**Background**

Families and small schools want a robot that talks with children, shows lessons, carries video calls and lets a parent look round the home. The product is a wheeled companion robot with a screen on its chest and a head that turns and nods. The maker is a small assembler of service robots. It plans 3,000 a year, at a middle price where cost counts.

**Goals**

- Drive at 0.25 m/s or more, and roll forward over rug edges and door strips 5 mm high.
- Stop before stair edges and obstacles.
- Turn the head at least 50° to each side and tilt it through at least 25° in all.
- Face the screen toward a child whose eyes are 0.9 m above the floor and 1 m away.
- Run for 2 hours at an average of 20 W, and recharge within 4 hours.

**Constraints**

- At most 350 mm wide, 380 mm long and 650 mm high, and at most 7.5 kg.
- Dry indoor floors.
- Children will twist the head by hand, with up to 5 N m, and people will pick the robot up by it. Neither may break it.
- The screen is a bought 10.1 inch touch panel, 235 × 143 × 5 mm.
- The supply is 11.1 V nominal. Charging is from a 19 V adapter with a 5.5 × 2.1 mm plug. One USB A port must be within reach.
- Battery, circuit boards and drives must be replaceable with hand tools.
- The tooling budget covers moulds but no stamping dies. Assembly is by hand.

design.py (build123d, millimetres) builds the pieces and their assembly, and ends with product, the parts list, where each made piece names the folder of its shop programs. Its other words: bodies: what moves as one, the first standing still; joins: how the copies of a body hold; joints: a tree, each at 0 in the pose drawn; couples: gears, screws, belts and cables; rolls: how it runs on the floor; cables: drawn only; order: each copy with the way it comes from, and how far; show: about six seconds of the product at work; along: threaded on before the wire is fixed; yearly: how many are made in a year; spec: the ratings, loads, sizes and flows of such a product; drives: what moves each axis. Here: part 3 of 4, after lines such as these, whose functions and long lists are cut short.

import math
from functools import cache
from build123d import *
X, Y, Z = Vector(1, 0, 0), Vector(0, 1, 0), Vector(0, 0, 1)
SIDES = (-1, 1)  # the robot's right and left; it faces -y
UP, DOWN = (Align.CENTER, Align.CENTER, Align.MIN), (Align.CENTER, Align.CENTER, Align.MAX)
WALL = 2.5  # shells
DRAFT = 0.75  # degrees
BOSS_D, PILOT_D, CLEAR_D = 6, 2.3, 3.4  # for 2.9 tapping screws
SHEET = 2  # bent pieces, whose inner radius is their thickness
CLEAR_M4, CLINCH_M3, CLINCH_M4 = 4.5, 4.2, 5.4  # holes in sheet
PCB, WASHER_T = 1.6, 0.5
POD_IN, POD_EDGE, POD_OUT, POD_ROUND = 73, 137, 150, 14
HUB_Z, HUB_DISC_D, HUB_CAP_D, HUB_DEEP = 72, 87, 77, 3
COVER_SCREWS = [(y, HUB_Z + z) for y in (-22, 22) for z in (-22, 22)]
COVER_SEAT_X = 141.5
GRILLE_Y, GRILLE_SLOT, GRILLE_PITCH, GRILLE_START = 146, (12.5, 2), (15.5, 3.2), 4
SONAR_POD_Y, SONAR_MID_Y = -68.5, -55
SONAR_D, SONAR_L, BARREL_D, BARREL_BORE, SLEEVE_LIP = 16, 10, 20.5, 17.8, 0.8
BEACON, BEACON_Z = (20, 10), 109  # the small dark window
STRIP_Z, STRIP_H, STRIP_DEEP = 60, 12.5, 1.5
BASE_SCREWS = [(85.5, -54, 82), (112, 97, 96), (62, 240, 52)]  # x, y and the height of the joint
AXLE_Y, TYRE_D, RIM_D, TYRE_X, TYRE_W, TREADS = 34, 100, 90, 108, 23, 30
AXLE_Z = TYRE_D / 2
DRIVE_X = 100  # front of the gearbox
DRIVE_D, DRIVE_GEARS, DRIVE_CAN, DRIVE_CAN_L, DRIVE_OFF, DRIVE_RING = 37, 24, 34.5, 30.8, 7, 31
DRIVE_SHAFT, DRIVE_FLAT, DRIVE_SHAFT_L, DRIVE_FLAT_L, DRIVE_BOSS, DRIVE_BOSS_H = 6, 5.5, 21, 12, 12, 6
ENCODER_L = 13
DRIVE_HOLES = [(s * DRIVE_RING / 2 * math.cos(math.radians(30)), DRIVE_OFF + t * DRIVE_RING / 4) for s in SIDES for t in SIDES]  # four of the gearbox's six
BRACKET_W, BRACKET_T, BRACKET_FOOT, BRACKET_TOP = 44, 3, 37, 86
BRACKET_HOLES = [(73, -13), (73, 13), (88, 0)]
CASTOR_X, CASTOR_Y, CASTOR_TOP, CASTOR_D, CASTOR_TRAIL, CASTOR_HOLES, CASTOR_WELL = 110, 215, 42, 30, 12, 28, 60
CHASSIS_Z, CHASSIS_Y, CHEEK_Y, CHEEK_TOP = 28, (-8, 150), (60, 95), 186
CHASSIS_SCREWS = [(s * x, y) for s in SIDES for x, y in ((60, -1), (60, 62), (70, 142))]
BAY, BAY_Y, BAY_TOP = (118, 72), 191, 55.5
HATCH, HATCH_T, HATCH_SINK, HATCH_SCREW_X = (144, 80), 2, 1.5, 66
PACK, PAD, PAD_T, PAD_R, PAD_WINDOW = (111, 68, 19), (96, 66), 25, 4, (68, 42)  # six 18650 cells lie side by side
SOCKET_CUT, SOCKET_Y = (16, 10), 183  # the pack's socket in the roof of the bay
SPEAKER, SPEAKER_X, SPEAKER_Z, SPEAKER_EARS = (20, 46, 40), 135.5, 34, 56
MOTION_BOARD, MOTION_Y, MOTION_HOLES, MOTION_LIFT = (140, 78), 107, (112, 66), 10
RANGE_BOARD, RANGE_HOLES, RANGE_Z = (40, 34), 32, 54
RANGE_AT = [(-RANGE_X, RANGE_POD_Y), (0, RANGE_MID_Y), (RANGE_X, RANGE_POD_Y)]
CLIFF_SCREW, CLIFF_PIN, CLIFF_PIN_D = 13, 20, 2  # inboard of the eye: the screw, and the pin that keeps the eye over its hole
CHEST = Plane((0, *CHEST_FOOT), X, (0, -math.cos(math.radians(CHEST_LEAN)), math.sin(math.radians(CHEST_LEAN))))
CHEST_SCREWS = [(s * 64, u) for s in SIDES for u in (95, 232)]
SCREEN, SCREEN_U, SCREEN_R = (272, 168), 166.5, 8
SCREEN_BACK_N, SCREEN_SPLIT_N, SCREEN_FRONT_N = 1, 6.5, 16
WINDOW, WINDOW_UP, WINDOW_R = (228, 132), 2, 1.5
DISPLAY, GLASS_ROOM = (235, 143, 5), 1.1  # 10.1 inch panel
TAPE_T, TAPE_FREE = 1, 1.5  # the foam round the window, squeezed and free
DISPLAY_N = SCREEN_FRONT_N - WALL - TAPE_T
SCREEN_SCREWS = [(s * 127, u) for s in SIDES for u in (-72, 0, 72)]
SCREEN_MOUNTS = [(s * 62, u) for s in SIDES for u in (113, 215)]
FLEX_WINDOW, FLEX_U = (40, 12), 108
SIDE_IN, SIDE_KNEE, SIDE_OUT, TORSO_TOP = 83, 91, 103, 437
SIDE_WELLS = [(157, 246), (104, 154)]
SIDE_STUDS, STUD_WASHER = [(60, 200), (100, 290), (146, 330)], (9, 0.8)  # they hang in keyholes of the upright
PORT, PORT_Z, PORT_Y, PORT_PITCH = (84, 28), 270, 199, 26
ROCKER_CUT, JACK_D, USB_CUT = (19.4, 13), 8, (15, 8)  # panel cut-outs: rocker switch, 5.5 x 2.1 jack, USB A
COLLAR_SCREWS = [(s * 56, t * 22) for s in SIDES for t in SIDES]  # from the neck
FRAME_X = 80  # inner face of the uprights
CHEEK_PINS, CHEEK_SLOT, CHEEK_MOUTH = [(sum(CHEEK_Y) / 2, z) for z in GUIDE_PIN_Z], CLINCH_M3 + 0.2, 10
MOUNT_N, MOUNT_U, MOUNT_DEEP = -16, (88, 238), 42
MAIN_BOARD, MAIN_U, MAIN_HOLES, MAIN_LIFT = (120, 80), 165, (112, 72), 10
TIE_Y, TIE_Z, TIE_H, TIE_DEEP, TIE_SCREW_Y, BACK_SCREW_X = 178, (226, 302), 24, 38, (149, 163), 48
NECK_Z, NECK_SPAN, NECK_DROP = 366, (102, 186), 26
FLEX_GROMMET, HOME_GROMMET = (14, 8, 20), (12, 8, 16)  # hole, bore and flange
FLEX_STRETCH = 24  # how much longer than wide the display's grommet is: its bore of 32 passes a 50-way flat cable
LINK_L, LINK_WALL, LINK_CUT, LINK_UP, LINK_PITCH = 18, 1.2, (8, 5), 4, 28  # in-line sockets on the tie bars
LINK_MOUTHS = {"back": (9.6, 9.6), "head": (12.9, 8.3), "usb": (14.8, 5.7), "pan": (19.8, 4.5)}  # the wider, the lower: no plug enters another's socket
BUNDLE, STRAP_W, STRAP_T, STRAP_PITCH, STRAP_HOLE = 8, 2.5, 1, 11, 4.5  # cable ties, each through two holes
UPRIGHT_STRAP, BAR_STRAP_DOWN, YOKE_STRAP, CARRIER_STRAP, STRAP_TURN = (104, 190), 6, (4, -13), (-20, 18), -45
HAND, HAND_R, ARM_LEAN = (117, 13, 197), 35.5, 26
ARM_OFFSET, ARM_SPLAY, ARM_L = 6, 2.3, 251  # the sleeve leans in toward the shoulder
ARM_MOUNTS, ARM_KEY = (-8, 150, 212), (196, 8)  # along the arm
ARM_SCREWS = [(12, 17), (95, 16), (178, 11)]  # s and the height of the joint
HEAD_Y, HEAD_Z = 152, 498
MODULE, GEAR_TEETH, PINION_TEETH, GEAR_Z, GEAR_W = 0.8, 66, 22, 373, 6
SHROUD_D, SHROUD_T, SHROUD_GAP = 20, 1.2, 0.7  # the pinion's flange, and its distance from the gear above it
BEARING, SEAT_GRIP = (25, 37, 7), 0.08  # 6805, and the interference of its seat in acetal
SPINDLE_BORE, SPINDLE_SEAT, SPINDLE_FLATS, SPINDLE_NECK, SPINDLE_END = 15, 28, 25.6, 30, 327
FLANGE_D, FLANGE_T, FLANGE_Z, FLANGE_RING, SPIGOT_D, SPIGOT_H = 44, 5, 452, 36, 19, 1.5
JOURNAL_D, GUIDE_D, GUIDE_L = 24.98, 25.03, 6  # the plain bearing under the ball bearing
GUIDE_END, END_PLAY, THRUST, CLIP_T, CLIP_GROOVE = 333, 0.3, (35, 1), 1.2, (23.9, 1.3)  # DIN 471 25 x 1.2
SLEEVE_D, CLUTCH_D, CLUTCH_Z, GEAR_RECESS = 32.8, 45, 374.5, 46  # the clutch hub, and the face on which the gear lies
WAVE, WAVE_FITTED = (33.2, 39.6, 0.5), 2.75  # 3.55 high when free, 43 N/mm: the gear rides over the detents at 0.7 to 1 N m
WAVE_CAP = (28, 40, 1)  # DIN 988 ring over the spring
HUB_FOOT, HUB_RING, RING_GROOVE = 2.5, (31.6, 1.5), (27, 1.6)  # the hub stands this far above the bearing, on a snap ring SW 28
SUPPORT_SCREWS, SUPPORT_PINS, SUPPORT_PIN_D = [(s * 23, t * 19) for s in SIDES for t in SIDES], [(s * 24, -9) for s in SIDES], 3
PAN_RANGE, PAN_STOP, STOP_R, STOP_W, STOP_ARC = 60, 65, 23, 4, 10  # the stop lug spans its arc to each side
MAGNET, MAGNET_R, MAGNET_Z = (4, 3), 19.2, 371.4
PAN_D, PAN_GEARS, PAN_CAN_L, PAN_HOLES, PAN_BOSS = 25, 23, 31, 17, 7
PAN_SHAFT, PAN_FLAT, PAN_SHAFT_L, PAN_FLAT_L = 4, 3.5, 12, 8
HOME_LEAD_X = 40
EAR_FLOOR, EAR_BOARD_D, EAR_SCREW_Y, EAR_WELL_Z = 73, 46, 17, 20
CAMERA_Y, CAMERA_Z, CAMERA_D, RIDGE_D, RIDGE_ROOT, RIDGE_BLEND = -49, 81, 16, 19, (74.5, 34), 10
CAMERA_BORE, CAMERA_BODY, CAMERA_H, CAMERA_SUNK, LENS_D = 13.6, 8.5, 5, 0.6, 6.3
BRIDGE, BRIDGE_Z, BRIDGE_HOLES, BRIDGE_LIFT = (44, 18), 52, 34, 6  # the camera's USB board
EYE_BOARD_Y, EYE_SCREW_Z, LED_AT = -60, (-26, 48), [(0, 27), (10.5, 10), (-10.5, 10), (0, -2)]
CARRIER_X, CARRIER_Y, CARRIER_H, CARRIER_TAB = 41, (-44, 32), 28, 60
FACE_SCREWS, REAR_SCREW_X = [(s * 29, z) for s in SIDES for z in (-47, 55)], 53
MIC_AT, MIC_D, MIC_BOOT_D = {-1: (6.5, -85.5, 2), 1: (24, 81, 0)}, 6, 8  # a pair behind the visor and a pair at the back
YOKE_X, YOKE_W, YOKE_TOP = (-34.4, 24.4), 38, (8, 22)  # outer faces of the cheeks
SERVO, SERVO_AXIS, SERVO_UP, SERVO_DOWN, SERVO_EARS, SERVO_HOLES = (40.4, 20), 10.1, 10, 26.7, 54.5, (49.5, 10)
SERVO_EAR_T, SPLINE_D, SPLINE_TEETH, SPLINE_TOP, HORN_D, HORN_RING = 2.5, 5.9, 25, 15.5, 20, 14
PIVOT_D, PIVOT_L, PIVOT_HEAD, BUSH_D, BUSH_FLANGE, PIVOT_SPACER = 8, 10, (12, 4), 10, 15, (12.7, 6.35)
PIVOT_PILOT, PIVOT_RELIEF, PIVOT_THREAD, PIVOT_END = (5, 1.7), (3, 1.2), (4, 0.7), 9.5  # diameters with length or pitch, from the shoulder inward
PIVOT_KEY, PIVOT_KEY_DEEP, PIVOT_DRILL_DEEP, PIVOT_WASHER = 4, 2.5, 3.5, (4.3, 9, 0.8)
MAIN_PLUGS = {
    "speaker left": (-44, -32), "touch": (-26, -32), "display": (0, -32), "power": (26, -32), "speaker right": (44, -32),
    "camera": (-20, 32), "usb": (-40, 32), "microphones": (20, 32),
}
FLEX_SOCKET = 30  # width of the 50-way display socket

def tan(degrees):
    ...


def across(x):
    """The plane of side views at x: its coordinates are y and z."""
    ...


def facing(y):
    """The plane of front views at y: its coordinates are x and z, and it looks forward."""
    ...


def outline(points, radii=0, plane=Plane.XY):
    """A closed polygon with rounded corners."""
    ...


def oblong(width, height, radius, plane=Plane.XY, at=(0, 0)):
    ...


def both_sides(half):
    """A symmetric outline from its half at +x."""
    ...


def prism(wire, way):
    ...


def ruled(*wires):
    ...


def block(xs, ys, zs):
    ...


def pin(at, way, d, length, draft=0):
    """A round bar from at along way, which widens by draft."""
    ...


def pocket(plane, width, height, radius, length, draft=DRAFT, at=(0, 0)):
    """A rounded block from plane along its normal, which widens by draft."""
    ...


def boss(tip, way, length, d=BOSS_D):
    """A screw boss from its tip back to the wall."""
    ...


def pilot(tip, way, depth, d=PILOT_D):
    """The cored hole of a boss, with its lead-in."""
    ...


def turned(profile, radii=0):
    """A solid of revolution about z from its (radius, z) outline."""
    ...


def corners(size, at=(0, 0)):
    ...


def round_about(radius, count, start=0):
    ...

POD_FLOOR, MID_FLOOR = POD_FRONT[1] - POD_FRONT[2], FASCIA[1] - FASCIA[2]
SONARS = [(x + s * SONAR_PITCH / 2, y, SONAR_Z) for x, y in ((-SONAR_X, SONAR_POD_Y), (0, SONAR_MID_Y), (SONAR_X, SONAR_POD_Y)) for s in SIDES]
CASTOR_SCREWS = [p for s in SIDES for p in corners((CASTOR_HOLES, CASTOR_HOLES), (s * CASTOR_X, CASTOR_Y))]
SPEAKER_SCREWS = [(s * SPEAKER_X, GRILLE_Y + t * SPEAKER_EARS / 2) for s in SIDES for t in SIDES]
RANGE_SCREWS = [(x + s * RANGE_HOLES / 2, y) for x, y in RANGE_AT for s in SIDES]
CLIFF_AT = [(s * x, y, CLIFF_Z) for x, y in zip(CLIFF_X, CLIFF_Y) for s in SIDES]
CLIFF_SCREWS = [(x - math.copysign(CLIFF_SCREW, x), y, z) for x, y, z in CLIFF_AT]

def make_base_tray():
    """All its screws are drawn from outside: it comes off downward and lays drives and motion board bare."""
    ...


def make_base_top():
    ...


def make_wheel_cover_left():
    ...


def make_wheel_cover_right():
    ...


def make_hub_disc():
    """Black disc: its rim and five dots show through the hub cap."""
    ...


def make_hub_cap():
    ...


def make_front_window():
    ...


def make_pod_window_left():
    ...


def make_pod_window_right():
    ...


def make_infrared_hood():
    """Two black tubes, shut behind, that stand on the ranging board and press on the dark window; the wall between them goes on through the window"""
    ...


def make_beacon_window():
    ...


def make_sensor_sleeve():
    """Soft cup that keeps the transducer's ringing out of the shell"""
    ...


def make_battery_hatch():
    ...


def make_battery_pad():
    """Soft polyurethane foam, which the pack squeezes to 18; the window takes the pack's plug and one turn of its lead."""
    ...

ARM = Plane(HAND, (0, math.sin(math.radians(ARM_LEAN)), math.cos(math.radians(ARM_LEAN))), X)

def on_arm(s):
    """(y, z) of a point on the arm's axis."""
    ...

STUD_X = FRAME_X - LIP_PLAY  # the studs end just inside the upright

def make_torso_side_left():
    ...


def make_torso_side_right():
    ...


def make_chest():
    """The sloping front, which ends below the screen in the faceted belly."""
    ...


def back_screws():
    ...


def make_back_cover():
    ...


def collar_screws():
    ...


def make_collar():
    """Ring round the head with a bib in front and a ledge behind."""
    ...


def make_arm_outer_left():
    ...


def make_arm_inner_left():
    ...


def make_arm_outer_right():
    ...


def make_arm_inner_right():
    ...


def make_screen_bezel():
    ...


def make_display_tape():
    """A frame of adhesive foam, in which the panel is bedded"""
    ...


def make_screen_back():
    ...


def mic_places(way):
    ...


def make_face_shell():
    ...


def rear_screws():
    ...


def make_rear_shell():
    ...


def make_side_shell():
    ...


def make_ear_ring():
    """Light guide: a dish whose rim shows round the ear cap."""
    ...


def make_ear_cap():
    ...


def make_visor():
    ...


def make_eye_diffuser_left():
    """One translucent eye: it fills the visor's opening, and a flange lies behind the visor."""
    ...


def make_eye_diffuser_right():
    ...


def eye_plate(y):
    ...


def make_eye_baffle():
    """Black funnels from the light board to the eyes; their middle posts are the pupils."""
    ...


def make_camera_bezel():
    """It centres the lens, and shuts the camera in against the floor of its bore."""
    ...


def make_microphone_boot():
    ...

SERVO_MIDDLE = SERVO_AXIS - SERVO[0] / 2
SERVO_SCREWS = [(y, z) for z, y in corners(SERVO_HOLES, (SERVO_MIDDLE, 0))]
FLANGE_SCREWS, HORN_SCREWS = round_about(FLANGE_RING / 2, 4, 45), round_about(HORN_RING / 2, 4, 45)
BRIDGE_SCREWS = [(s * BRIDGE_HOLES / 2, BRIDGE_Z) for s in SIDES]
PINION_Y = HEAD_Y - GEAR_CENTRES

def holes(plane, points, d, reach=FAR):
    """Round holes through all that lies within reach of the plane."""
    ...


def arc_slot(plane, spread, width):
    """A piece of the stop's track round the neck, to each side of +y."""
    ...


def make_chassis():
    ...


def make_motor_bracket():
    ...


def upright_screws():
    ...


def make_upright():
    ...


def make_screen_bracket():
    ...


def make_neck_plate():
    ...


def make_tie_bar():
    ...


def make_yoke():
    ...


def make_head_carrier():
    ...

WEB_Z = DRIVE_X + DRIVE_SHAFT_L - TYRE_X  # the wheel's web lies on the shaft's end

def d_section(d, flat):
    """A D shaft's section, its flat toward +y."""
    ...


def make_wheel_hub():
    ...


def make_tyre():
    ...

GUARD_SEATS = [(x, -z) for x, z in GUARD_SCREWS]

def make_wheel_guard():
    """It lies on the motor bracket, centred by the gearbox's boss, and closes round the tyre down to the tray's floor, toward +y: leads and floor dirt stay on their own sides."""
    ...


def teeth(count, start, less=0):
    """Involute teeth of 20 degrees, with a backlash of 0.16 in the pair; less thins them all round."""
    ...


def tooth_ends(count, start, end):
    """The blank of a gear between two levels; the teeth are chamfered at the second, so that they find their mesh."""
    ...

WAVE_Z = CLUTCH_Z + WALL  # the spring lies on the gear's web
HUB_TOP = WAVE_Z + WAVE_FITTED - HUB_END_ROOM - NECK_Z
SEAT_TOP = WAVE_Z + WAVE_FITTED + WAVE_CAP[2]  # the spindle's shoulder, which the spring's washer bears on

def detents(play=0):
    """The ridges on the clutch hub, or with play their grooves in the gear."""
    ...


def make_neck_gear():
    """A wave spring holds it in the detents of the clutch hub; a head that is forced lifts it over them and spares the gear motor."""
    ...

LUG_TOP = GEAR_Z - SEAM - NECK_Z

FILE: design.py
def magnet_pocket():
    """The gear's web shuts the home magnet in."""
    return pin((MAGNET_R, 0, MAGNET_Z - NECK_Z), Z, MAGNET[0] + 0.15, MAGNET[1] + 1, DRAFT)


def make_clutch_hub():
    """Keyed by two flats, and shut in between shoulder and snap ring, so that the spring's force stays in the spindle. Stop lug and home magnet stay true to the head when the gear slips."""
    face, top, under, sleeve = CLUTCH_Z - NECK_Z, HUB_TOP, MAGNET_Z - NECK_Z - 1, SLEEVE_D / 2
    with BuildPart() as hub:
        add(turned([(0, HUB_FOOT), (sleeve - 0.1, HUB_FOOT), (sleeve, face - WALL), (CLUTCH_D / 2, face - WALL), (CLUTCH_D / 2, face), (sleeve, face), (sleeve, face + WALL), (sleeve - 0.2, top), (0, top)]))
        add(detents())
        add(ruled(*(arc_slot(Plane.XY.offset(z), STOP_ARC, width).wire() for z, width in ((0.3, STOP_W - 0.2), (LUG_TOP, STOP_W)))))  # stop lug, for 5 N m by hand
        add(pocket(Plane.XY.offset(under), 8, STOP_R - sleeve + 1.5, 0.5, LUG_TOP - under - 0.4, at=(0, (STOP_R + sleeve - 1.5) / 2)))  # its spoke
        add(boss((MAGNET_R, 0, under), Z, face - WALL - under, MAGNET[0] + 2.2))
        add(magnet_pocket(), mode=Mode.SUBTRACT)
        with BuildSketch(Plane.XY.offset(top - 3.3)) as bore:
            Circle(SPINDLE_SEAT / 2 - 0.03)
            Rectangle(SPINDLE_FLATS - 0.06, 2 * SPINDLE_SEAT, mode=Mode.INTERSECT)
        extrude(amount=3.3, mode=Mode.SUBTRACT)
        extrude(bore.sketch, amount=-top, taper=-0.6, mode=Mode.SUBTRACT)
        add(pin((0, 0, top - 0.4), Z, SPINDLE_SEAT - 0.3, 0.5, 45), mode=Mode.SUBTRACT)
    return hub.part


PINION_Z = NECK_Z + PAN_SHAFT_L - PAN_FLAT_L  # the pinion stands on the step of the shaft's flat
SHROUD_TOP = GEAR_Z - SHROUD_GAP - PINION_Z


def make_neck_pinion():
    """Slides onto the D shaft; its flange runs under the neck gear, which keeps it on."""
    top, shroud = GEAR_Z + GEAR_W + 0.3 - PINION_Z, SHROUD_TOP - SHROUD_T
    with BuildPart() as pinion:
        add(turned([(0, 0), (4.4, 0), (4.5, shroud), (SHROUD_D / 2, shroud), (SHROUD_D / 2, SHROUD_TOP), (0, SHROUD_TOP)]))
        add(ruled(*(teeth(PINION_TEETH, 90 + 180 / PINION_TEETH, less).translate(Z * z) for less, z in ((-0.04, SHROUD_TOP), (0.04, top)))) & tooth_ends(PINION_TEETH, SHROUD_TOP, top))
        add(turned([(4.4, SHROUD_TOP + 1), (5.8, SHROUD_TOP + 1), (5.95, top + 1), (4.25, top + 1)]), mode=Mode.SUBTRACT)
        add(prism(d_section(PAN_SHAFT + 0.04, PAN_FLAT + 0.04), Z * top), mode=Mode.SUBTRACT)
        add(pin((0, 0, 0.3), -Z, PAN_SHAFT - 0.2, 0.4, 45), mode=Mode.SUBTRACT)
    return pinion.part


def spindle_outline():
    """(radius, z) along the outside, from the lower end; z = 0 is the shoulder on the bearing."""
    journal, seat, neck, flange, spigot = JOURNAL_D / 2, SPINDLE_SEAT / 2, SPINDLE_NECK / 2, FLANGE_D / 2, SPIGOT_D / 2
    end, gear, top = SPINDLE_END - NECK_Z, SEAT_TOP - NECK_Z, FLANGE_Z - NECK_Z
    return [(journal - 0.8, end), (journal, end + 0.8), (journal, 0), (seat - 0.3, 0), (seat, 0.3), (seat, gear), (neck, gear), (neck, top - FLANGE_T),
            (flange, top - FLANGE_T), (flange, top), (spigot, top), (spigot, top + SPIGOT_H - 0.4), (spigot - 0.4, top + SPIGOT_H)]


CLIP_Z = GUIDE_END - END_PLAY - THRUST[1]  # upper flank of the circlip's groove
SPINDLE_GROOVES = [(CLIP_Z - NECK_Z, CLIP_GROOVE), (HUB_FOOT + RING_GROOVE[1] - HUB_RING[1], RING_GROOVE)]


def make_spindle():
    line = spindle_outline()
    with BuildPart() as spindle:
        add(turned([(SPINDLE_BORE / 2, line[0][1]), *line, (SPINDLE_BORE / 2, line[-1][1])]))
        for flank, (d, width) in SPINDLE_GROOVES:
            with BuildSketch(Plane.XY.offset(flank)):
                Circle(SPINDLE_SEAT)
                Circle(d / 2, mode=Mode.SUBTRACT)
            extrude(amount=-width, mode=Mode.SUBTRACT)
        add([block((s * SPINDLE_FLATS / 2, s * SPINDLE_NECK), (-SPINDLE_NECK, SPINDLE_NECK), (0, SEAT_TOP - NECK_Z)) for s in SIDES], mode=Mode.SUBTRACT)
        holes(Plane.XY.offset(FLANGE_Z - NECK_Z), FLANGE_SCREWS, 3, FLANGE_T)  # M3
    return spindle.part


def pivot_outline():
    """(radius, z) along the outside, from the thread's end; z = 0 is the shoulder on the yoke. The pilot has 0.04 of play, and the journal 0.06."""
    thread, guide, journal, head = PIVOT_THREAD[0] / 2, PIVOT_PILOT[0] / 2 - 0.02, PIVOT_D / 2 - 0.01, PIVOT_HEAD[0] / 2
    step, top = -PIVOT_PILOT[1], PIVOT_L + PIVOT_HEAD[1]
    return [(thread - 0.5, -PIVOT_END), (thread, 0.5 - PIVOT_END), (thread, step), (guide - 0.2, step), (guide, step + 0.2), (guide, 0), (journal - 0.1, 0), (journal, 0.3), (journal, PIVOT_L),
            (head - 0.3, PIVOT_L), (head, PIVOT_L + 0.3), (head, top - 0.5), (head - 0.5, top)]


def make_pivot_screw():
    """The head's idle pivot: its pilot centres it in the yoke, and a nut draws its wide shoulder onto the cheek."""
    line, key = pivot_outline(), PIVOT_KEY / 2
    top = line[-1][1]
    with BuildPart() as screw:
        add(turned([(0, -PIVOT_END), *line, (key, top), (key, top - PIVOT_DRILL_DEEP), (0, top - PIVOT_DRILL_DEEP - key / tan(59))]))
        with BuildSketch(Plane.XY.offset(-PIVOT_PILOT[1])):
            Circle(PIVOT_D / 2)
            Circle(PIVOT_RELIEF[0] / 2, mode=Mode.SUBTRACT)
        extrude(amount=-PIVOT_RELIEF[1], mode=Mode.SUBTRACT)
        with BuildSketch(Plane.XY.offset(top)):
            RegularPolygon(key + 0.03, 6, major_radius=False)
        extrude(amount=-PIVOT_KEY_DEEP, mode=Mode.SUBTRACT)
    return screw.part


def make_neck_support():
    """Hangs under the neck plate: the bearing's seat above and a plain bearing below, bored in one set-up."""
    seat, guide, end, width = (BEARING[1] - SEAT_GRIP) / 2, GUIDE_D / 2, GUIDE_END - NECK_Z, BEARING[2]
    with BuildPart() as support:
        with BuildSketch():
            RectangleRounded(2 * SUPPORT_SCREWS[-1][0] + 8, 2 * SUPPORT_SCREWS[-1][1] + 7, 3.5)
            Circle(seat + 1, mode=Mode.SUBTRACT)
        extrude(amount=-WALL)
        add(turned([(seat + 0.4, 0), (seat + WALL, 0), (seat + WALL - 0.15, -width - 3), (guide + WALL + 0.5, -width - 3), (guide + WALL + 0.2, end), (guide, end), (guide, end + GUIDE_L),
                    (guide + 0.4, end + GUIDE_L + 0.7), (guide + 0.65, -width - 0.8), (seat - 1.8, -width - 0.8), (seat - 1.8, -width), (seat, -width), (seat, -0.5)]))
        add([boss((x, y, -10), Z, 9) for x, y in SUPPORT_SCREWS])
        for spoke in (Vector(p) for p in SUPPORT_SCREWS):  # ribs from the seat to the bosses
            add(pocket(Plane((0, 0, -9.5), spoke, Z), spoke.length - seat - 2.5, 1.5, 0.3, 8.5, at=((spoke.length + seat - 0.5) / 2, 0)))
        add([pin((x, y, SHEET - 0.2), -Z, SUPPORT_PIN_D - 0.2, SHEET, 3) for x, y in SUPPORT_PINS])
        add([pilot((x, y, 0), -Z, 8.5) for x, y in SUPPORT_SCREWS], mode=Mode.SUBTRACT)
    return support.part


# ---------------------------------------------------------------- bare circuit boards
def bare_board(edge, screws, d=3.2):
    with BuildPart() as board:
        with BuildSketch():
            add(Face(edge))
        extrude(amount=PCB)
        holes(Plane.XY, screws, d)
    return board.part


def make_motion_board():
    return bare_board(oblong(*MOTION_BOARD, 3), corners(MOTION_HOLES))


def make_ranging_board():
    return bare_board(oblong(*RANGE_BOARD, 2), [(s * RANGE_HOLES / 2, 0) for s in SIDES])


def make_eye_board():
    return bare_board(facing(0).to_local_coords(eye_plate(0)), [(0, z) for z in EYE_SCREW_Z])


def make_ear_board():
    return bare_board(Wire.make_circle(EAR_BOARD_D / 2), [(s * EAR_SCREW_Y, 0) for s in SIDES], 2.4)


# ---------------------------------------------------------------- bought units
def gear_motor(d, gears, can_d, can_l, off, boss_d, boss_h, shaft, screws):
    """Gearbox, motor and encoder; the front lies on z = 0 and the gearbox's middle at -off."""
    end = -gears - can_l
    with BuildPart() as motor:
        with Locations((0, -off, 0)):
            Cylinder(d / 2, gears, align=DOWN)
            Cylinder(can_d / 2, gears + can_l, align=DOWN)
        with Locations((0, -off, end)):
            Cylinder(5, 2.5, align=DOWN)  # rear bearing
        with Locations((0, -off, end - 2.5)):
            Cylinder(can_d / 2 - 1, PCB, align=DOWN)  # encoder board
            Cylinder(can_d / 5, ENCODER_L - 2.5, align=DOWN)  # its magnet
            with Locations((0, -can_d / 3, 0)):
                Box(15, 6, 7, align=DOWN)  # plug for six wires
        Cylinder(boss_d / 2, boss_h, align=UP)
        Cylinder(shaft / 2 + 0.03, 2 * boss_h, mode=Mode.SUBTRACT)
        with Locations(*screws):
            Cylinder(1.5, 8, mode=Mode.SUBTRACT)  # M3, through a front plate of 3
    return motor.part


def motor_shaft(d, flat, length, flat_length, boss_h, tapped=0):
    with BuildPart() as shaft:
        add(pin((0, 0, 0.1 - boss_h), Z, d, length + boss_h - 0.1))
        chamfer(shaft.edges().group_by(Axis.Z)[-1], 0.4)
        add(block((-d, d), (flat - d / 2, d), (length - flat_length, length)), mode=Mode.SUBTRACT)
        if tapped:
            add(pin((0, 0, length), -Z, 3, tapped), mode=Mode.SUBTRACT)
    return shaft.part


DRIVE_THREADS, PAN_THREADS = [(x, y - DRIVE_OFF) for x, y in round_about(DRIVE_RING / 2, 6, 30)], [(s * PAN_HOLES / 2, 0) for s in SIDES]


def make_drive_motor():
    return gear_motor(DRIVE_D, DRIVE_GEARS, DRIVE_CAN, DRIVE_CAN_L, DRIVE_OFF, DRIVE_BOSS, DRIVE_BOSS_H, DRIVE_SHAFT, DRIVE_THREADS)


def make_drive_shaft():
    return motor_shaft(DRIVE_SHAFT, DRIVE_FLAT, DRIVE_SHAFT_L, DRIVE_FLAT_L, DRIVE_BOSS_H, 8)


def make_pan_motor():
    return gear_motor(PAN_D, PAN_GEARS, PAN_D - 0.6, PAN_CAN_L, 0, PAN_BOSS, 2.5, PAN_SHAFT, PAN_THREADS)


def make_pan_shaft():
    return motor_shaft(PAN_SHAFT, PAN_FLAT, PAN_SHAFT_L, PAN_FLAT_L, 2.5)


def make_servo():
    """The ears' underside lies on z = 0, and the output turns about z."""
    with BuildPart() as case:
        with BuildSketch(Plane.XY.offset(-SERVO_DOWN)):
            with Locations((0, SERVO_MIDDLE)):
                RectangleRounded(SERVO[1], SERVO[0], 1)
        extrude(amount=SERVO_UP + SERVO_DOWN)
        with BuildSketch():
            with Locations((0, SERVO_MIDDLE)):
                RectangleRounded(SERVO[1], SERVO_EARS, 1.6)
        extrude(amount=SERVO_EAR_T)
        holes(Plane.XY, SERVO_SCREWS, 4.4)
        with Locations((0, 0, SERVO_UP)):
            Cylinder(6.5, 1.6, align=UP)
            Cylinder(3, 4, mode=Mode.SUBTRACT)
    return case.part


def spline(play=0):
    """The servo's standard spline of 25 teeth."""
    tips, roots = round_about(SPLINE_D / 2 + play, SPLINE_TEETH), round_about(SPLINE_D / 2 - 0.25 + play, SPLINE_TEETH, 180 / SPLINE_TEETH)
    return prism(outline([p for tooth in zip(tips, roots) for p in tooth], 0, Plane.XY.offset(SPLINE_TOP)), -Z * (SPLINE_TOP - SERVO_UP - 1.8))


def make_servo_shaft():
    """The splined output, tapped for the horn's screw."""
    with BuildPart() as shaft:
        add([spline(), pin((0, 0, SERVO_UP - 1.9), Z, SPLINE_D, 3.7)])
        add(pin((0, 0, SPLINE_TOP), -Z, 3, 6), mode=Mode.SUBTRACT)
    return shaft.part


SERVO_X = YOKE_X[1] - SHEET - SERVO_EAR_T  # the servo's ears lie inside the yoke's cheek
HORN_TOP, HORN_SEAT = CARRIER_X - SERVO_X, SPLINE_TOP + 1.5


def make_servo_horn():
    """Servo saver: a splined hub, a C spring round it, and the disc that the spring drives."""
    foot, disc, r = SERVO_UP + 2, HORN_TOP - 4.5, HORN_D / 2
    with BuildPart() as horn:
        add(turned([(0, foot), (r - 2, foot), (r - 2, foot + 0.6), (r - 0.5, foot + 0.6), (r - 0.5, disc - 0.4), (r - 2, disc - 0.4), (r - 2, disc), (r, disc), (r, HORN_TOP), (0, HORN_TOP)]))
        add(block((-1.5, 1.5), (r - 2, r), (foot, disc)), mode=Mode.SUBTRACT)  # gap of the spring
        add([spline(0.02), pin((0, 0, HORN_SEAT), Z, 6.2, 5), *(pin((x, y, HORN_TOP), -Z, 3, 4) for x, y in HORN_SCREWS)], mode=Mode.SUBTRACT)
        holes(Plane.XY, [(0, 0)], 3.2)
    return horn.part


def make_castor_plate():
    with BuildPart() as plate:
        with BuildSketch():
            RectangleRounded(CASTOR_HOLES + 8, CASTOR_HOLES + 8, 4)
        extrude(amount=-1.5)
        Cylinder(13, 5, align=DOWN)  # ball race
        Cylinder(4, 7, align=DOWN)
        with Locations((0, 0, -7)):
            Cylinder(6, 1.5, align=DOWN)  # head of the king pin
        holes(Plane.XY, corners((CASTOR_HOLES, CASTOR_HOLES)), CLEAR_D)
    return plate.part


def make_castor_fork():
    axle = CASTOR_D / 2 - CASTOR_TOP
    with BuildPart() as fork:
        with Locations((0, 0, -5)):
            Cylinder(13, 1.9, align=DOWN)
            Hole(4.05)
        for x in (-8.5, 7):
            add(prism(outline([(-9.5, -6), (9.5, -6), (CASTOR_TRAIL + 7, axle - 5), (CASTOR_TRAIL - 4, axle - 5)], (0, 0, 3, 3), across(x)), X * 1.5))
        add(pin((-9.5, CASTOR_TRAIL, axle), X, 4, 19))
    return fork.part

def make_castor_wheel():
    with BuildPart() as wheel:
        Cylinder(CASTOR_D / 2, 13)
        fillet(wheel.edges().filter_by(GeomType.CIRCLE), 3)
        Hole(2.05)
    return wheel.part


def tube(bore, outer, length):
    with BuildPart() as ring:
        Cylinder(outer / 2, length, align=UP)
        Hole(bore / 2)
    return ring.part


def make_bearing_inner():
    return tube(BEARING[0], 28.8, BEARING[2])


def make_bearing_outer():
    _, outer, width = BEARING
    with BuildPart() as ring:
        add(turned([(14.45, 0.3), (16.6, 0.3), (16.6, 0), (outer / 2, 0), (outer / 2, width), (16.6, width), (16.6, width - 0.3), (14.45, width - 0.3)]))
    return ring.part


def make_circlip():
    """DIN 471, as it sits in its groove."""
    inner, lugs = CLIP_GROOVE[0] / 2, [(s * 4.1, 13.8) for s in SIDES]
    with BuildPart() as clip:
        with BuildSketch():
            with Locations((0, -0.6)):
                Circle(inner + 2.4)
            with Locations(*lugs):
                RectangleRounded(4, 5, 0.5)
                Circle(1, mode=Mode.SUBTRACT)  # for the pliers
            Circle(inner, mode=Mode.SUBTRACT)
            with Locations((0, 14)):
                Rectangle(4.2, 10, mode=Mode.SUBTRACT)
        extrude(amount=-CLIP_T)
    return clip.part


def make_hub_ring():
    with BuildPart() as ring:
        Cylinder(HUB_RING[0] / 2, HUB_RING[1], align=DOWN)
        Hole(RING_GROOVE[0] / 2)
        with Locations((-SPINDLE_SEAT / 2, 0)):
            Box(6, 4, 4, mode=Mode.SUBTRACT)
    return ring.part


def make_clutch_spring():
    (bore, outer, t), wave = WAVE, (WAVE_FITTED + 0.2 - WAVE[2]) / 2
    rims = [Edge.make_spline([(x, y, wave * (1 + math.cos(math.radians(30 * k)))) for k, (x, y) in enumerate(round_about(d / 2, 36))], periodic=True) for d in (bore, outer)]
    with BuildPart() as spring:
        extrude(Face.make_surface_from_curves(*rims), amount=t, dir=Z)
    return spring.part


def make_pivot_bush():
    with BuildPart() as bush:
        Cylinder(BUSH_D / 2, SHEET, align=UP)
        Cylinder(BUSH_FLANGE / 2, 1, align=DOWN)
        Hole(PIVOT_D / 2 + 0.02)
    return bush.part


def pan_head(d, length, head_d, head_h, tip):
    with BuildPart() as screw:
        point = (0.3, 0.8 * d) if tip else (d / 2 - 0.3, 0.36)
        add(turned([(0, -length), (point[0], -length), (d / 2, point[1] - length), (d / 2, 0), (head_d / 2, 0), (head_d / 2, head_h / 2), (head_d * 0.3, head_h), (0, head_h)]))
        with Locations((0, 0, head_h)):
            Box(d, d / 5, head_h, mode=Mode.SUBTRACT)
            Box(d / 5, d, head_h, mode=Mode.SUBTRACT)
    return screw.part


def clinch_nut(d, shank, body_d, height):
    with BuildPart() as nut:
        Cylinder(body_d / 2, height, align=UP)
        Cylinder(shank / 2, 0.9, align=DOWN)
        Hole(d / 2)
    return nut.part


def hexagon(d, flats, length):
    with BuildPart() as bar:
        with BuildSketch():
            RegularPolygon(flats / 2, 6, major_radius=False, rotation=30)
            Circle(d / 2, mode=Mode.SUBTRACT)
        extrude(amount=length)
    return bar.part


def lock_nut(d, flats, height):
    """ISO 10511, with its nylon ring on top."""
    with BuildPart() as nut:
        add(hexagon(d, flats, 0.8 * d))
        Cylinder(flats / 2 - 0.2, height, align=UP)
        Hole(d / 2)
    return nut.part


def grommet(hole, bore, flange):
    """The sheet lies under z = 0."""
    side = [(bore, 2), (flange, 2), (flange, 0), (hole, 0), (hole, -SHEET), (flange, -SHEET), (flange, -SHEET - 2), (bore, -SHEET - 2)]
    with BuildPart() as ring:
        add(turned([(d / 2, z) for d, z in side], (0.4, 0.8, 0.8, 0, 0, 0.8, 0.8, 0.4)))
    return ring.part


def make_display_grommet():
    """Oblong, for the flat cables; the sheet lies under z = 0."""
    hole, bore, flange = FLEX_GROMMET
    with BuildPart() as ring:
        for width, z, height in ((flange, 0, 2), (hole, -SHEET, SHEET), (flange, -SHEET - 2, 2)):
            with BuildSketch(Plane.XY.offset(z)):
                SlotCenterToCenter(FLEX_STRETCH, width)
                SlotCenterToCenter(FLEX_STRETCH, bore, mode=Mode.SUBTRACT)
            extrude(amount=height)
    return ring.part


def make_cable_tie():
    """Drawn round a bundle that runs along y, and round the strip of sheet under it, whose face is z = 0."""
    with BuildPart() as tie:
        with BuildSketch(Plane.XZ):
            for more, mode in ((STRAP_T, Mode.ADD), (0, Mode.SUBTRACT)):
                half = BUNDLE / 2 + more
                add(Face(outline(both_sides([(half, -SHEET - more), (half, BUNDLE + more)]), (0.5 + more, half, half, 0.5 + more))), mode=mode)
        extrude(amount=STRAP_W / 2, both=True)
        with Locations((0, 0, BUNDLE)):
            Box(5, 4.7, 3.6, align=UP)  # ratchet head
    return tie.part


def make_battery():
    with BuildPart() as pack:
        with BuildSketch(facing(PACK[1] / 2)):
            with Locations((0, PACK[2] / 2)):
                SlotOverall(PACK[0], PACK[2])
        extrude(amount=PACK[1])
    return pack.part


def make_speaker():
    """Driver in a closed box with two ears; it faces +x."""
    with BuildPart() as speaker:
        Box(*SPEAKER, align=UP)
        fillet(speaker.edges().filter_by(Axis.X).group_by(Axis.Z)[-1], 5)
        with BuildSketch():
            SlotCenterToCenter(SPEAKER_EARS, 9, rotation=90)
        extrude(amount=2)
        holes(Plane.XY, [(0, s * SPEAKER_EARS / 2) for s in SIDES], CLEAR_D)
        add(pin((SPEAKER[0] / 2 - 3, 0, SPEAKER[2] / 2), X, 14, 3.1, 73), mode=Mode.SUBTRACT)  # cone
    return speaker.part


def make_cliff_sensor():
    with BuildPart() as sensor:
        add(block((-8, 23), (-7, 7), (0, PCB)))
        Box(10, 6, 8, align=DOWN)  # emitter and receiver
        add(block((-4, 4), (-2.5, 2.5), (PCB, 7)))  # socket
        holes(Plane.XY, [(CLIFF_SCREW, 0)], 3.2)
        holes(Plane.XY, [(CLIFF_PIN, 0)], CLIFF_PIN_D + 0.2)
    return sensor.part


def make_transducer():
    with BuildPart() as transducer:
        Cylinder(SONAR_D / 2, SONAR_L, align=DOWN)
        chamfer(transducer.edges().group_by(Axis.Z)[-1], 0.4)
        with Locations((-2.5, 0, -SONAR_L), (2.5, 0, -SONAR_L)):
            Cylinder(0.4, 3, align=DOWN)
    return transducer.part


def chip(*size):
    with BuildPart() as body:
        Box(*size, align=UP)
    return body.part


def make_display():
    """Panel with its touch glass, which stands in the bezel's window."""
    with BuildPart() as display:
        Box(*DISPLAY, align=DOWN)
        with BuildSketch():
            RectangleRounded(WINDOW[0] - 2 * GLASS_ROOM, WINDOW[1] - 2 * GLASS_ROOM, 1)
        extrude(amount=TAPE_T + WALL - 0.4)
    return display.part


def make_main_board():
    with BuildPart() as board:
        with BuildSketch():
            RectangleRounded(*MAIN_BOARD, 3)
        extrude(amount=PCB)
        with Locations((0, 0, PCB)):
            Box(40, 36, 3, align=UP)  # heat sink on the processor
            with GridLocations(5.5, 0, 8, 1):
                Box(1.5, 36, 12, align=UP)
            with Locations((-36, 4), (36, 4)):
                Box(16, 20, 2, align=UP)  # memory and radio
            for name, place in MAIN_PLUGS.items():
                with Locations(place):
                    Box(FLEX_SOCKET if name == "display" else 13, 6, 6, align=UP)
        holes(Plane.XY, corners(MAIN_HOLES), 3.2)
    return board.part


def make_camera():
    with BuildPart() as camera:
        Box(CAMERA_BODY, CAMERA_BODY, CAMERA_H, align=DOWN)
        Cylinder(LENS_D / 2, 1.6, align=UP)
    return camera.part


def make_camera_board():
    """It takes the camera's short flat tail at its upper edge, and gives USB at its lower."""
    with BuildPart() as board:
        with BuildSketch():
            RectangleRounded(*BRIDGE, 2)
        extrude(amount=PCB)
        for size, y in (((10, 3, 1.5), -6.5), ((9, 6, 1), -0.5), ((10, 4, 4.5), 6)):  # tail's socket, bridge chip, lead's socket
            with Locations((0, y, PCB)):
                Box(*size, align=UP)
        holes(Plane.XY, [(x, 0) for x, z in BRIDGE_SCREWS], 3.2)
    return board.part


def make_microphone():
    with BuildPart() as capsule:
        Cylinder(MIC_D / 2, 2.7, align=UP)
    return capsule.part


def snap_in(face, cut, depth, panel=2):
    """A panel part with a flange, and a spring barb at each end behind the panel."""
    half, catch = cut[0] / 2 - 0.1, -panel - 0.05
    with BuildPart() as body:
        Box(*face, 2, align=UP)
        Box(2 * half, cut[1] - 0.2, depth, align=DOWN)
        add([prism(outline([(s * (half - 0.5), catch), (s * (half + 0.6), catch), (s * (half - 0.5), catch - 6)], 0, facing(-2)), Y * 4) for s in SIDES])
    return body.part


def make_battery_socket():
    with BuildPart() as socket:
        add(snap_in((20, 13), SOCKET_CUT, 12, WALL))
        add(block((-6, 6), (-2.5, 2.5), (-6, 3)), mode=Mode.SUBTRACT)
    return socket.part


def link_socket(name):
    """It lies on a tie bar with its mouth toward +y, and a barbed foot holds it."""
    width, height = LINK_MOUTHS[name]
    with BuildPart() as socket:
        add(snap_in((width + 2 * LINK_WALL, LINK_L), LINK_CUT, 8.5))
        Box(width + 2 * LINK_WALL, LINK_L, height + 2 * LINK_WALL, align=UP)
        add(block((-width / 2, width / 2), (0, LINK_L), (LINK_WALL, LINK_WALL + height)), mode=Mode.SUBTRACT)
        add(block((2, 3.2), (0, LINK_L / 2), (LINK_WALL, LINK_WALL + 1)))  # key against a plug turned over
    return socket.part


def make_main_switch():
    with BuildPart() as switch:
        add(snap_in((21, 15), ROCKER_CUT, 12.5))
        add(prism(outline([(-8, 1), (8, 1), (8, 5), (0, 3.2), (-8, 2.6)], 0, facing(-5)), Y * 10))
        with Locations((0, 0, -12.5), (7, 0, -12.5)):
            Box(0.8, 4.8, 7.5, align=DOWN)
    return switch.part


def make_usb_socket():
    with BuildPart() as socket:
        add(snap_in((18, 11), USB_CUT, 16))
        add(block((-6.25, 6.25), (-2.55, 2.55), (-7, 3)), mode=Mode.SUBTRACT)
        add(block((-5.5, 5.5), (0.2, 2), (-7.5, 1)))
    return socket.part


def make_charge_jack():
    with BuildPart() as jack:
        add(turned([(0, -13), (3.25, -13), (3.25, -8), (JACK_D / 2, -8), (JACK_D / 2, 0), (5, 0), (5, 2), (2.85, 2), (2.85, -7), (1, -7), (1, 1), (0, 1)]))
    return jack.part


# ---------------------------------------------------------------- places
def at(point, way=Z, x_dir=None):
    """The place of a piece whose z axis points along way."""
    return Plane(origin=point, x_dir=x_dir, z_dir=way).location


HEAD, NECK = Pos(0, HEAD_Y, HEAD_Z), Pos(0, HEAD_Y, NECK_Z)
SLOPE = CHEST.location
SCREEN_AT = SLOPE * Pos(0, SCREEN_U, 0)
ARMS = {1: ARM.location, -1: at((-HAND[0], *HAND[1:]), -X, ARM.x_dir)}
MOTORS = [at((s * DRIVE_X, AXLE_Y, AXLE_Z), X * s, -Y * s) for s in SIDES]
WHEELS = [p * Pos(0, 0, TYRE_X - DRIVE_X) for p in MOTORS]
GUARDS = [p * Pos(0, 0, BRACKET_T) for p in MOTORS]
RANGERS = [Pos(x, y, RANGE_Z) for x, y in RANGE_AT]
BRACKETS = [Pos(0, AXLE_Y, 0) * Rot(0, 0, 90 - 90 * s) for s in SIDES]
CASTORS = [Pos(s * CASTOR_X, CASTOR_Y, CASTOR_TOP) for s in SIDES]
HUBS = [at((s * (POD_OUT - HUB_DEEP), 0, HUB_Z), X * s, Y * s) for s in SIDES]
EARS = [HEAD * at((0, 0, 0), X * s, Y * s) for s in SIDES]
SLEEVES = [at(p, -Y, X) for p in SONARS]
BEACON_AT = at((0, SONAR_MID_Y + STRIP_DEEP, BEACON_Z), -Y, X)
CLIFFS = [Pos(x, y, z) * Rot(0, 0, 180 * (x > 0)) for x, y, z in CLIFF_AT]
MOTION_AT = Pos(0, MOTION_Y, CHASSIS_Z + MOTION_LIFT)
MAIN_AT = SLOPE * at((0, MAIN_U, MOUNT_N - MAIN_LIFT), -Z, -X)
PAN_AT = Pos(0, PINION_Y, NECK_Z)
SERVO_AT = HEAD * at((SERVO_X, 0, 0), X, Y)
EYE_BOARD_AT = HEAD * facing(EYE_BOARD_Y + PCB).location
EAR_BOARDS = [p * Pos(0, 0, EAR_FLOOR + 1.5) for p in EARS]
CAMERA_AT = HEAD * at((0, CAMERA_Y, CAMERA_Z), -Y, X)
BRIDGE_AT = HEAD * at((0, CARRIER_Y[0] + BRIDGE_LIFT, BRIDGE_Z), Y, X)
LINKS = {name: at((k * LINK_PITCH, TIE_Y - SHEET, TIE_Z[bar] + LINK_UP), -Y, -X if bar else X) for name, k, bar in (("head", -1, 0), ("back", 0, 0), ("pan", 1, 0), ("usb", 1, 1))}
MICS = [HEAD * at(p, Y * way, X) for way in SIDES for p in mic_places(way)]
PORTS = [at((k * PORT_PITCH, PORT_Y, PORT_Z), Y, X) for k in (-1, 0, 1)]
PACK_Z = MID_FLOOR + HATCH_SINK
SOCKET_AT = at((0, SOCKET_Y, BAY_TOP), -Z, X)
PIVOT_AT = HEAD * at((YOKE_X[0], 0, 0), -X)
STRAPS = [*(at((s * FRAME_X, *UPRIGHT_STRAP), -X * s, -Y * s) for s in SIDES), at((0, TIE_Y - SHEET, TIE_Z[1] - BAR_STRAP_DOWN), -Y, X),
          HEAD * at((YOKE_X[0] + SHEET, *YOKE_STRAP), X, Y.rotate(Axis.X, STRAP_TURN)), HEAD * at((-CARRIER_X, *CARRIER_STRAP), X, -Y.rotate(Axis.X, STRAP_TURN))]


def sideways(job, x, points, way=1):
    """Seats on both sides at x: their axes point outward (1) or inward (-1)."""
    return {f"{job} {hand}": [at((s * x, y, z), X * s * way) for y, z in points] for s, hand in zip(SIDES, HANDS)}


HANDS = ("right", "left")
INNER, OUTER = FRAME_X - SHEET, FRAME_X + SHEET
# Seats of the fasteners, by kind and by job
SEATS = {
    "Tapping screw": {
        "base": [at((s * x, y, z - WALL), -Z) for s in SIDES for x, y, z in BASE_SCREWS],
        "castor": [at((x, y, CASTOR_TOP - 1.5), -Z) for x, y in CASTOR_SCREWS],
        "speaker": [at((x, y, SPEAKER_Z + 2)) for x, y in SPEAKER_SCREWS],
        "ranging": [at((x, y, RANGE_Z + PCB)) for x, y in RANGE_SCREWS],
        "cliff": [at((x, y, z + PCB)) for x, y, z in CLIFF_SCREWS],
        **{f"guard {hand}": [p * at((x, y, 0), -Z) for x, y in GUARD_SEATS] for p, hand in zip(MOTORS, HANDS)},
        "hatch": [at((s * HATCH_SCREW_X, BAY_Y, PACK_Z - HATCH_T), -Z) for s in SIDES],
        **sideways("cover", COVER_SEAT_X + 2, COVER_SCREWS),
        **sideways("stud", STUD_X - STUD_WASHER[1], SIDE_STUDS, -1),
        **{f"arm {hand}": [ARMS[s] * at((along, -s * ARM_OFFSET, z - WALL), -Z) for along, z in ARM_SCREWS] for s, hand in zip(SIDES, HANDS)},
        **sideways("shoulder", SIDE_OUT - WALL, [on_arm(s) for s in ARM_MOUNTS], -1),
        "chest": [SLOPE * at((x, u, MOUNT_N - SHEET), -Z) for x, u in CHEST_SCREWS],
        "screen": [SLOPE * at((x, u, MOUNT_N - SHEET), -Z) for x, u in SCREEN_MOUNTS],
        "support": [NECK * at((x, y, SHEET)) for x, y in SUPPORT_SCREWS],
        "eyes": [EYE_BOARD_AT * at((0, z, 0), -Z) for z in EYE_SCREW_Z],
        "face": [HEAD * at((x, CARRIER_Y[0] + SHEET, z), Y) for x, z in FACE_SCREWS],
    },
    "Bezel screw": {"bezel": [SCREEN_AT * at((x, u, SCREEN_SPLIT_N - 1.3), -Z) for x, u in SCREEN_SCREWS]},
    "Ear screw": {f"ear {hand}": [p * at((s * EAR_SCREW_Y, 0, PCB)) for s in SIDES] for p, hand in zip(EAR_BOARDS, HANDS)},
    "Stud washer": sideways("stud", STUD_X, SIDE_STUDS, -1),
    "Screw M3x6": {
        **{f"motor {hand}": [p * at((x, -y, BRACKET_T)) for x, y in DRIVE_HOLES] for p, hand in zip(MOTORS, HANDS)},
        "spline": [SERVO_AT * at((0, 0, HORN_SEAT))],
    },
    "Screw M3x5": {
        "bridge": [BRIDGE_AT * at((x, 0, PCB)) for x, z in BRIDGE_SCREWS],
        "pan": [PAN_AT * at((x, y, SHEET)) for x, y in PAN_THREADS],
        "horn": [HEAD * at((CARRIER_X + SHEET, y, z), X) for y, z in HORN_SCREWS],
        "motion": [MOTION_AT * at((x, y, PCB)) for x, y in corners(MOTION_HOLES)],
        "pillar": [at((x, y, CHASSIS_Z), -Z) for x, y in corners(MOTION_HOLES, (0, MOTION_Y))],
    },
    "Screw M3x8": {
        **{f"wheel {hand}": [p * at((0, 0, WEB_Z + WALL + WASHER_T))] for p, hand in zip(WHEELS, HANDS)},
        "chassis": [at((x, y, CHASSIS_Z - WALL), -Z) for x, y in CHASSIS_SCREWS],
        "main": [MAIN_AT * at((x, y, PCB)) for x, y in corners(MAIN_HOLES)],
        **sideways("flank", OUTER + WALL, SIDE_WELLS),
        "collar": [at(Vector(p) + Z * WALL) for p in collar_screws()],
        "back": [at(Vector(p) + Y * WALL, Y) for p in back_screws()],
        "yoke": [at((x, HEAD_Y + y, FLANGE_Z + SHEET)) for x, y in FLANGE_SCREWS],
        "rear": [HEAD * at(Vector(p) + Y * WALL, Y) for p in rear_screws()],
        **{f"temple {hand}": [p * at((0, s * EAR_WELL_Z, CARRIER_X + SHEET + 3)) for s in SIDES] for p, hand in zip(EARS, HANDS)},
    },
    "Screw M3x10": {"servo": [SERVO_AT * at((x, y, SERVO_EAR_T + SHEET)) for x, y in SERVO_SCREWS]},
    "Washer M3": {
        **{f"wheel {hand}": [p * at((0, 0, WEB_Z + WALL))] for p, hand in zip(WHEELS, HANDS)},
        "servo": [SERVO_AT * at((x, y, 0), -Z) for x, y in SERVO_SCREWS],
    },
    "Lock nut M3": {"servo": [SERVO_AT * at((x, y, -WASHER_T), -Z, X) for x, y in SERVO_SCREWS]},
    "Screw M4x8": {
        "bracket": [p * at((x, y, CHASSIS_Z), -Z) for p in BRACKETS for x, y in BRACKET_HOLES],
        **{name: seats for job, points in upright_screws().items() for name, seats in sideways(job, OUTER, points).items()},
    },
    "Clinch nut M3": {
        "chassis": [at((x, y, CHASSIS_Z + SHEET)) for x, y in CHASSIS_SCREWS],
        **sideways("upright", FRAME_X, SIDE_WELLS, -1),
        "neck": [NECK * at((x, y, 0), -Z) for x, y in COLLAR_SCREWS],
        **{f"tie {k}": [at((s * BACK_SCREW_X, TIE_Y - SHEET, z), -Y) for s in SIDES] for k, z in enumerate(TIE_Z, 1)},
        **sideways("carrier", CARRIER_X, [(HEAD_Y, HEAD_Z + s * EAR_WELL_Z) for s in SIDES], -1),
        "tabs": [HEAD * at(Vector(p) - Y * SHEET, -Y) for p in rear_screws()],
    },
    "Clinch nut M4": {
        **{f"bracket {hand}": [p * at((x, y, CHASSIS_Z + SHEET + BRACKET_T)) for x, y in BRACKET_HOLES] for p, hand in zip(BRACKETS, HANDS)},
        **{name: seats for job, points in upright_screws().items() for name, seats in sideways(job, INNER, points, -1).items()},
    },
    "Pillar": {"motion": [at((x, y, CHASSIS_Z + SHEET)) for x, y in corners(MOTION_HOLES, (0, MOTION_Y))]},
    "Standoff": {"main": [SLOPE * at((x, u, MOUNT_N), -Z) for x, u in corners(MAIN_HOLES, (0, MAIN_U))], **sideways("guide", OUTER, CHEEK_PINS, -1)},
    "Short standoff": {"bridge": [HEAD * at((x, CARRIER_Y[0], z), Y) for x, z in BRIDGE_SCREWS]},
}


def fitted(places, piece):
    """A copy of the piece at each place; places may be the name of a kind of fastener."""
    return [p * piece for p in (sum(SEATS[places].values(), []) if isinstance(places, str) else places)]


if __name__ == "__main__":
    assembly = Compound(children=[
        make_base_tray(),  # Base tray-1
        make_base_top(),  # Base top-1
        make_wheel_cover_right(),  # Wheel cover right-1
        make_wheel_cover_left(),  # Wheel cover left-1
        *fitted(HUBS, make_hub_disc()),  # Hub disc
        *fitted(HUBS, make_hub_cap()),  # Hub cap
        make_front_window(),  # Front window-1
        make_pod_window_right(),  # Pod window right-1
        make_pod_window_left(),  # Pod window left-1
        BEACON_AT * make_beacon_window(),  # Beacon window-1
        BEACON_AT * Pos(0, 0, -4.5) * chip(6, 6.5, 4.5),  # Infrared receiver-1
        *fitted(SLEEVES, make_sensor_sleeve()),  # Sensor sleeve
        *fitted([p * Pos(0, 0, SLEEVE_LIP) for p in SLEEVES], make_transducer()),  # Transducer
        *fitted(RANGERS, make_ranging_board()),  # Ranging board
        *fitted(RANGERS, make_infrared_hood()),  # Infrared hood
        *fitted(CLIFFS, make_cliff_sensor()),  # Cliff sensor
        *fitted([Pos(s * SPEAKER_X, GRILLE_Y, SPEAKER_Z) * Rot(0, 0, 90 - 90 * s) for s in SIDES], make_speaker()),  # Speaker
        Pos(0, BAY_Y, PACK_Z) * make_battery(),  # Battery-1
        Pos(0, BAY_Y, BAY_TOP - PAD_T) * make_battery_pad(),  # Battery pad-1
        SOCKET_AT * make_battery_socket(),  # Battery socket-1
        Pos(0, BAY_Y, PACK_Z) * make_battery_hatch(),  # Battery hatch-1
        *fitted(CASTORS, make_castor_plate()),  # Castor plate
        *fitted(CASTORS, make_castor_fork()),  # Castor fork
        *fitted([p * at((0, CASTOR_TRAIL, CASTOR_D / 2 - CASTOR_TOP), X) for p in CASTORS], make_castor_wheel()),  # Castor wheel
        make_chassis(),  # Chassis-1
        *fitted(BRACKETS, make_motor_bracket()),  # Motor bracket
        *fitted(MOTORS, make_drive_motor()),  # Drive motor
        *fitted(MOTORS, make_drive_shaft()),  # Drive shaft
        *fitted(GUARDS, make_wheel_guard()),  # Wheel guard
        *fitted(WHEELS, make_wheel_hub()),  # Wheel hub
        *fitted(WHEELS, make_tyre()),  # Tyre
        MOTION_AT * make_motion_board(),  # Motion board-1
        *fitted([across(x).location for x in (-OUTER, FRAME_X)], make_upright()),  # Upright
        *fitted([Pos(0, TIE_Y, z) for z in TIE_Z], make_tie_bar()),  # Tie bar
        LINKS["head"] * link_socket("head"),  # Head socket-1
        LINKS["back"] * link_socket("back"),  # Power socket-1
        LINKS["pan"] * link_socket("pan"),  # Pan socket-1
        LINKS["usb"] * link_socket("usb"),  # Data socket-1
        SLOPE * make_screen_bracket(),  # Screen bracket-1
        MAIN_AT * make_main_board(),  # Main board-1
        SLOPE * make_chest(),  # Chest-1
        SCREEN_AT * make_screen_back(),  # Screen back-1
        SCREEN_AT * make_screen_bezel(),  # Screen bezel-1
        SCREEN_AT * Pos(0, WINDOW_UP, DISPLAY_N + TAPE_T - TAPE_FREE) * make_display_tape(),  # Display tape-1
        SCREEN_AT * Pos(0, WINDOW_UP, DISPLAY_N) * make_display(),  # Display-1
        make_torso_side_right(),  # Torso side right-1
        make_torso_side_left(),  # Torso side left-1
        ARMS[-1] * make_arm_inner_right(),  # Arm inner right-1
        ARMS[-1] * make_arm_outer_right(),  # Arm outer right-1
        ARMS[1] * make_arm_inner_left(),  # Arm inner left-1
        ARMS[1] * make_arm_outer_left(),  # Arm outer left-1
        make_back_cover(),  # Back cover-1
        PORTS[0] * make_main_switch(),  # Main switch-1
        PORTS[1] * make_charge_jack(),  # Charge jack-1
        PORTS[1] * Pos(0, 0, -6) * hexagon(JACK_D, 13, 4),  # Jack nut-1
        PORTS[2] * make_usb_socket(),  # USB socket-1
        make_collar(),  # Collar-1
        Pos(0, HEAD_Y, 0) * make_neck_plate(),  # Neck plate-1
        NECK * make_neck_support(),  # Neck support-1
        NECK * Pos(0, 0, -BEARING[2]) * make_bearing_outer(),  # Bearing outer ring-1
        NECK * Pos(0, 0, -BEARING[2]) * make_bearing_inner(),  # Bearing inner ring-1
        PAN_AT * make_pan_motor(),  # Pan motor-1
        PAN_AT * make_pan_shaft(),  # Pan shaft-1
        Pos(0, PINION_Y, PINION_Z) * make_neck_pinion(),  # Neck pinion-1
        NECK * Pos(MAGNET_R, 0, SHEET) * chip(4, 4, 1.5),  # Home sensor-1
        NECK * make_spindle(),  # Spindle-1
        NECK * make_clutch_hub(),  # Clutch hub-1
        NECK * make_neck_gear(),  # Neck gear-1
        NECK * Pos(0, 0, HUB_FOOT) * make_hub_ring(),  # Hub ring-1
        Pos(0, HEAD_Y, WAVE_Z) * make_clutch_spring(),  # Clutch spring-1
        Pos(0, HEAD_Y, WAVE_Z + WAVE_FITTED) * tube(WAVE_CAP[0] + 0.1, *WAVE_CAP[1:]),  # Clutch washer-1
        Pos(MAGNET_R, HEAD_Y, MAGNET_Z) * Cylinder(MAGNET[0] / 2, MAGNET[1], align=UP),  # Home magnet-1
        Pos(0, HEAD_Y, CLIP_Z) * tube(BEARING[0] + 0.1, *THRUST),  # Thrust washer-1
        Pos(0, HEAD_Y, CLIP_Z) * make_circlip(),  # Circlip-1
        HEAD * make_yoke(),  # Yoke-1
        SERVO_AT * make_servo(),  # Tilt servo-1
        SERVO_AT * make_servo_shaft(),  # Servo shaft-1
        SERVO_AT * make_servo_horn(),  # Servo horn-1
        PIVOT_AT * make_pivot_screw(),  # Pivot screw-1
        PIVOT_AT * tube(PIVOT_D + 0.2, *PIVOT_SPACER),  # Pivot spacer-1
        PIVOT_AT * at((0, 0, -SHEET), -Z) * tube(*PIVOT_WASHER),  # Pivot washer-1
        PIVOT_AT * at((0, 0, -SHEET - PIVOT_WASHER[2]), -Z) * lock_nut(4, 7, 5),  # Pivot nut-1
        HEAD * at((-CARRIER_X - SHEET, 0, 0), X) * make_pivot_bush(),  # Pivot bush-1
        HEAD * make_head_carrier(),  # Head carrier-1
        HEAD * make_face_shell(),  # Face shell-1
        HEAD * make_rear_shell(),  # Rear shell-1
        *fitted(EARS, make_side_shell()),  # Side shell
        *fitted(EARS, make_ear_ring()),  # Ear ring
        *fitted(EAR_BOARDS, make_ear_board()),  # Ear board
        *fitted(EARS, make_ear_cap()),  # Ear cap
        HEAD * make_visor(),  # Visor-1
        HEAD * make_eye_diffuser_right(),  # Eye diffuser right-1
        HEAD * make_eye_diffuser_left(),  # Eye diffuser left-1
        HEAD * make_eye_baffle(),  # Eye baffle-1
        EYE_BOARD_AT * make_eye_board(),  # Eye board-1
        CAMERA_AT * make_camera_bezel(),  # Camera bezel-1
        CAMERA_AT * Pos(0, 0, -CAMERA_SUNK) * make_camera(),  # Camera-1
        BRIDGE_AT * make_camera_board(),  # Camera board-1
        *fitted(MICS, make_microphone_boot()),  # Microphone boot
        *fitted(MICS, make_microphone()),  # Microphone
        SLOPE * Pos(0, FLEX_U, MOUNT_N) * make_display_grommet(),  # Display grommet-1
        NECK * Pos(HOME_LEAD_X, 0, SHEET) * grommet(*HOME_GROMMET),  # Sensor grommet-1
        *fitted(STRAPS, make_cable_tie()),  # Cable tie
        *fitted("Tapping screw", pan_head(2.9, 9.5, 5.5, 2.4, True)),  # Tapping screw
        *fitted("Bezel screw", pan_head(2.2, 6.5, 4.2, 1.8, True)),  # Bezel screw
        *fitted("Ear screw", pan_head(2.2, 9.5, 4.2, 1.8, True)),  # Ear screw
        *fitted("Screw M3x5", pan_head(3, 5, 5.6, 2.4, False)),  # Screw M3x5
        *fitted("Screw M3x6", pan_head(3, 6, 5.6, 2.4, False)),  # Screw M3x6
        *fitted("Screw M3x8", pan_head(3, 8, 5.6, 2.4, False)),  # Screw M3x8
        *fitted("Screw M3x10", pan_head(3, 10, 5.6, 2.4, False)),  # Screw M3x10
        *fitted("Washer M3", tube(3.2, 7, WASHER_T)),  # Washer M3
        *fitted("Stud washer", tube(3.2, *STUD_WASHER)),  # Stud washer
        *fitted("Lock nut M3", lock_nut(3, 5.5, 4)),  # Lock nut M3
        *fitted("Screw M4x8", pan_head(4, 8, 8, 3.1, False)),  # Screw M4x8
        *fitted("Clinch nut M3", clinch_nut(3, CLINCH_M3, 6.3, 1.5)),  # Clinch nut M3
        *fitted("Clinch nut M4", clinch_nut(4, CLINCH_M4, 7.9, 2)),  # Clinch nut M4

        *fitted("Pillar", hexagon(3, 5.5, MOTION_LIFT - SHEET)),  # Pillar
        *fitted("Standoff", tube(3, CLINCH_M3, MAIN_LIFT)),  # Standoff
        *fitted("Short standoff", tube(3, CLINCH_M3, BRIDGE_LIFT)),  # Short standoff
    ])


# ---------------------------------------------------------------- product
def each(piece, *numbers):
    return [f"{piece}-{k}" for k in numbers]


def fasteners(kind, *jobs):
    """The copies of a kind of fastener that do these jobs."""
    seats = [job for job, places in SEATS[kind].items() for _ in places]
    return [f"{kind}-{k}" for k, job in enumerate(seats, 1) if job in jobs]


def put(copies, way=None, travel=30):
    copies = [copies] if isinstance(copies, str) else copies
    return {"put": copies} if way is None else {"put": copies, "from": list(way), "travel": travel}


def drive_in(kind, *jobs):
    """A step for each job: its fasteners go in along their axes."""
    sign = -1 if kind in ("Standoff", "Short standoff") else 1
    return [put(fasteners(kind, job), Plane(SEATS[kind][job][0]).z_dir * sign, 12) for job in jobs]
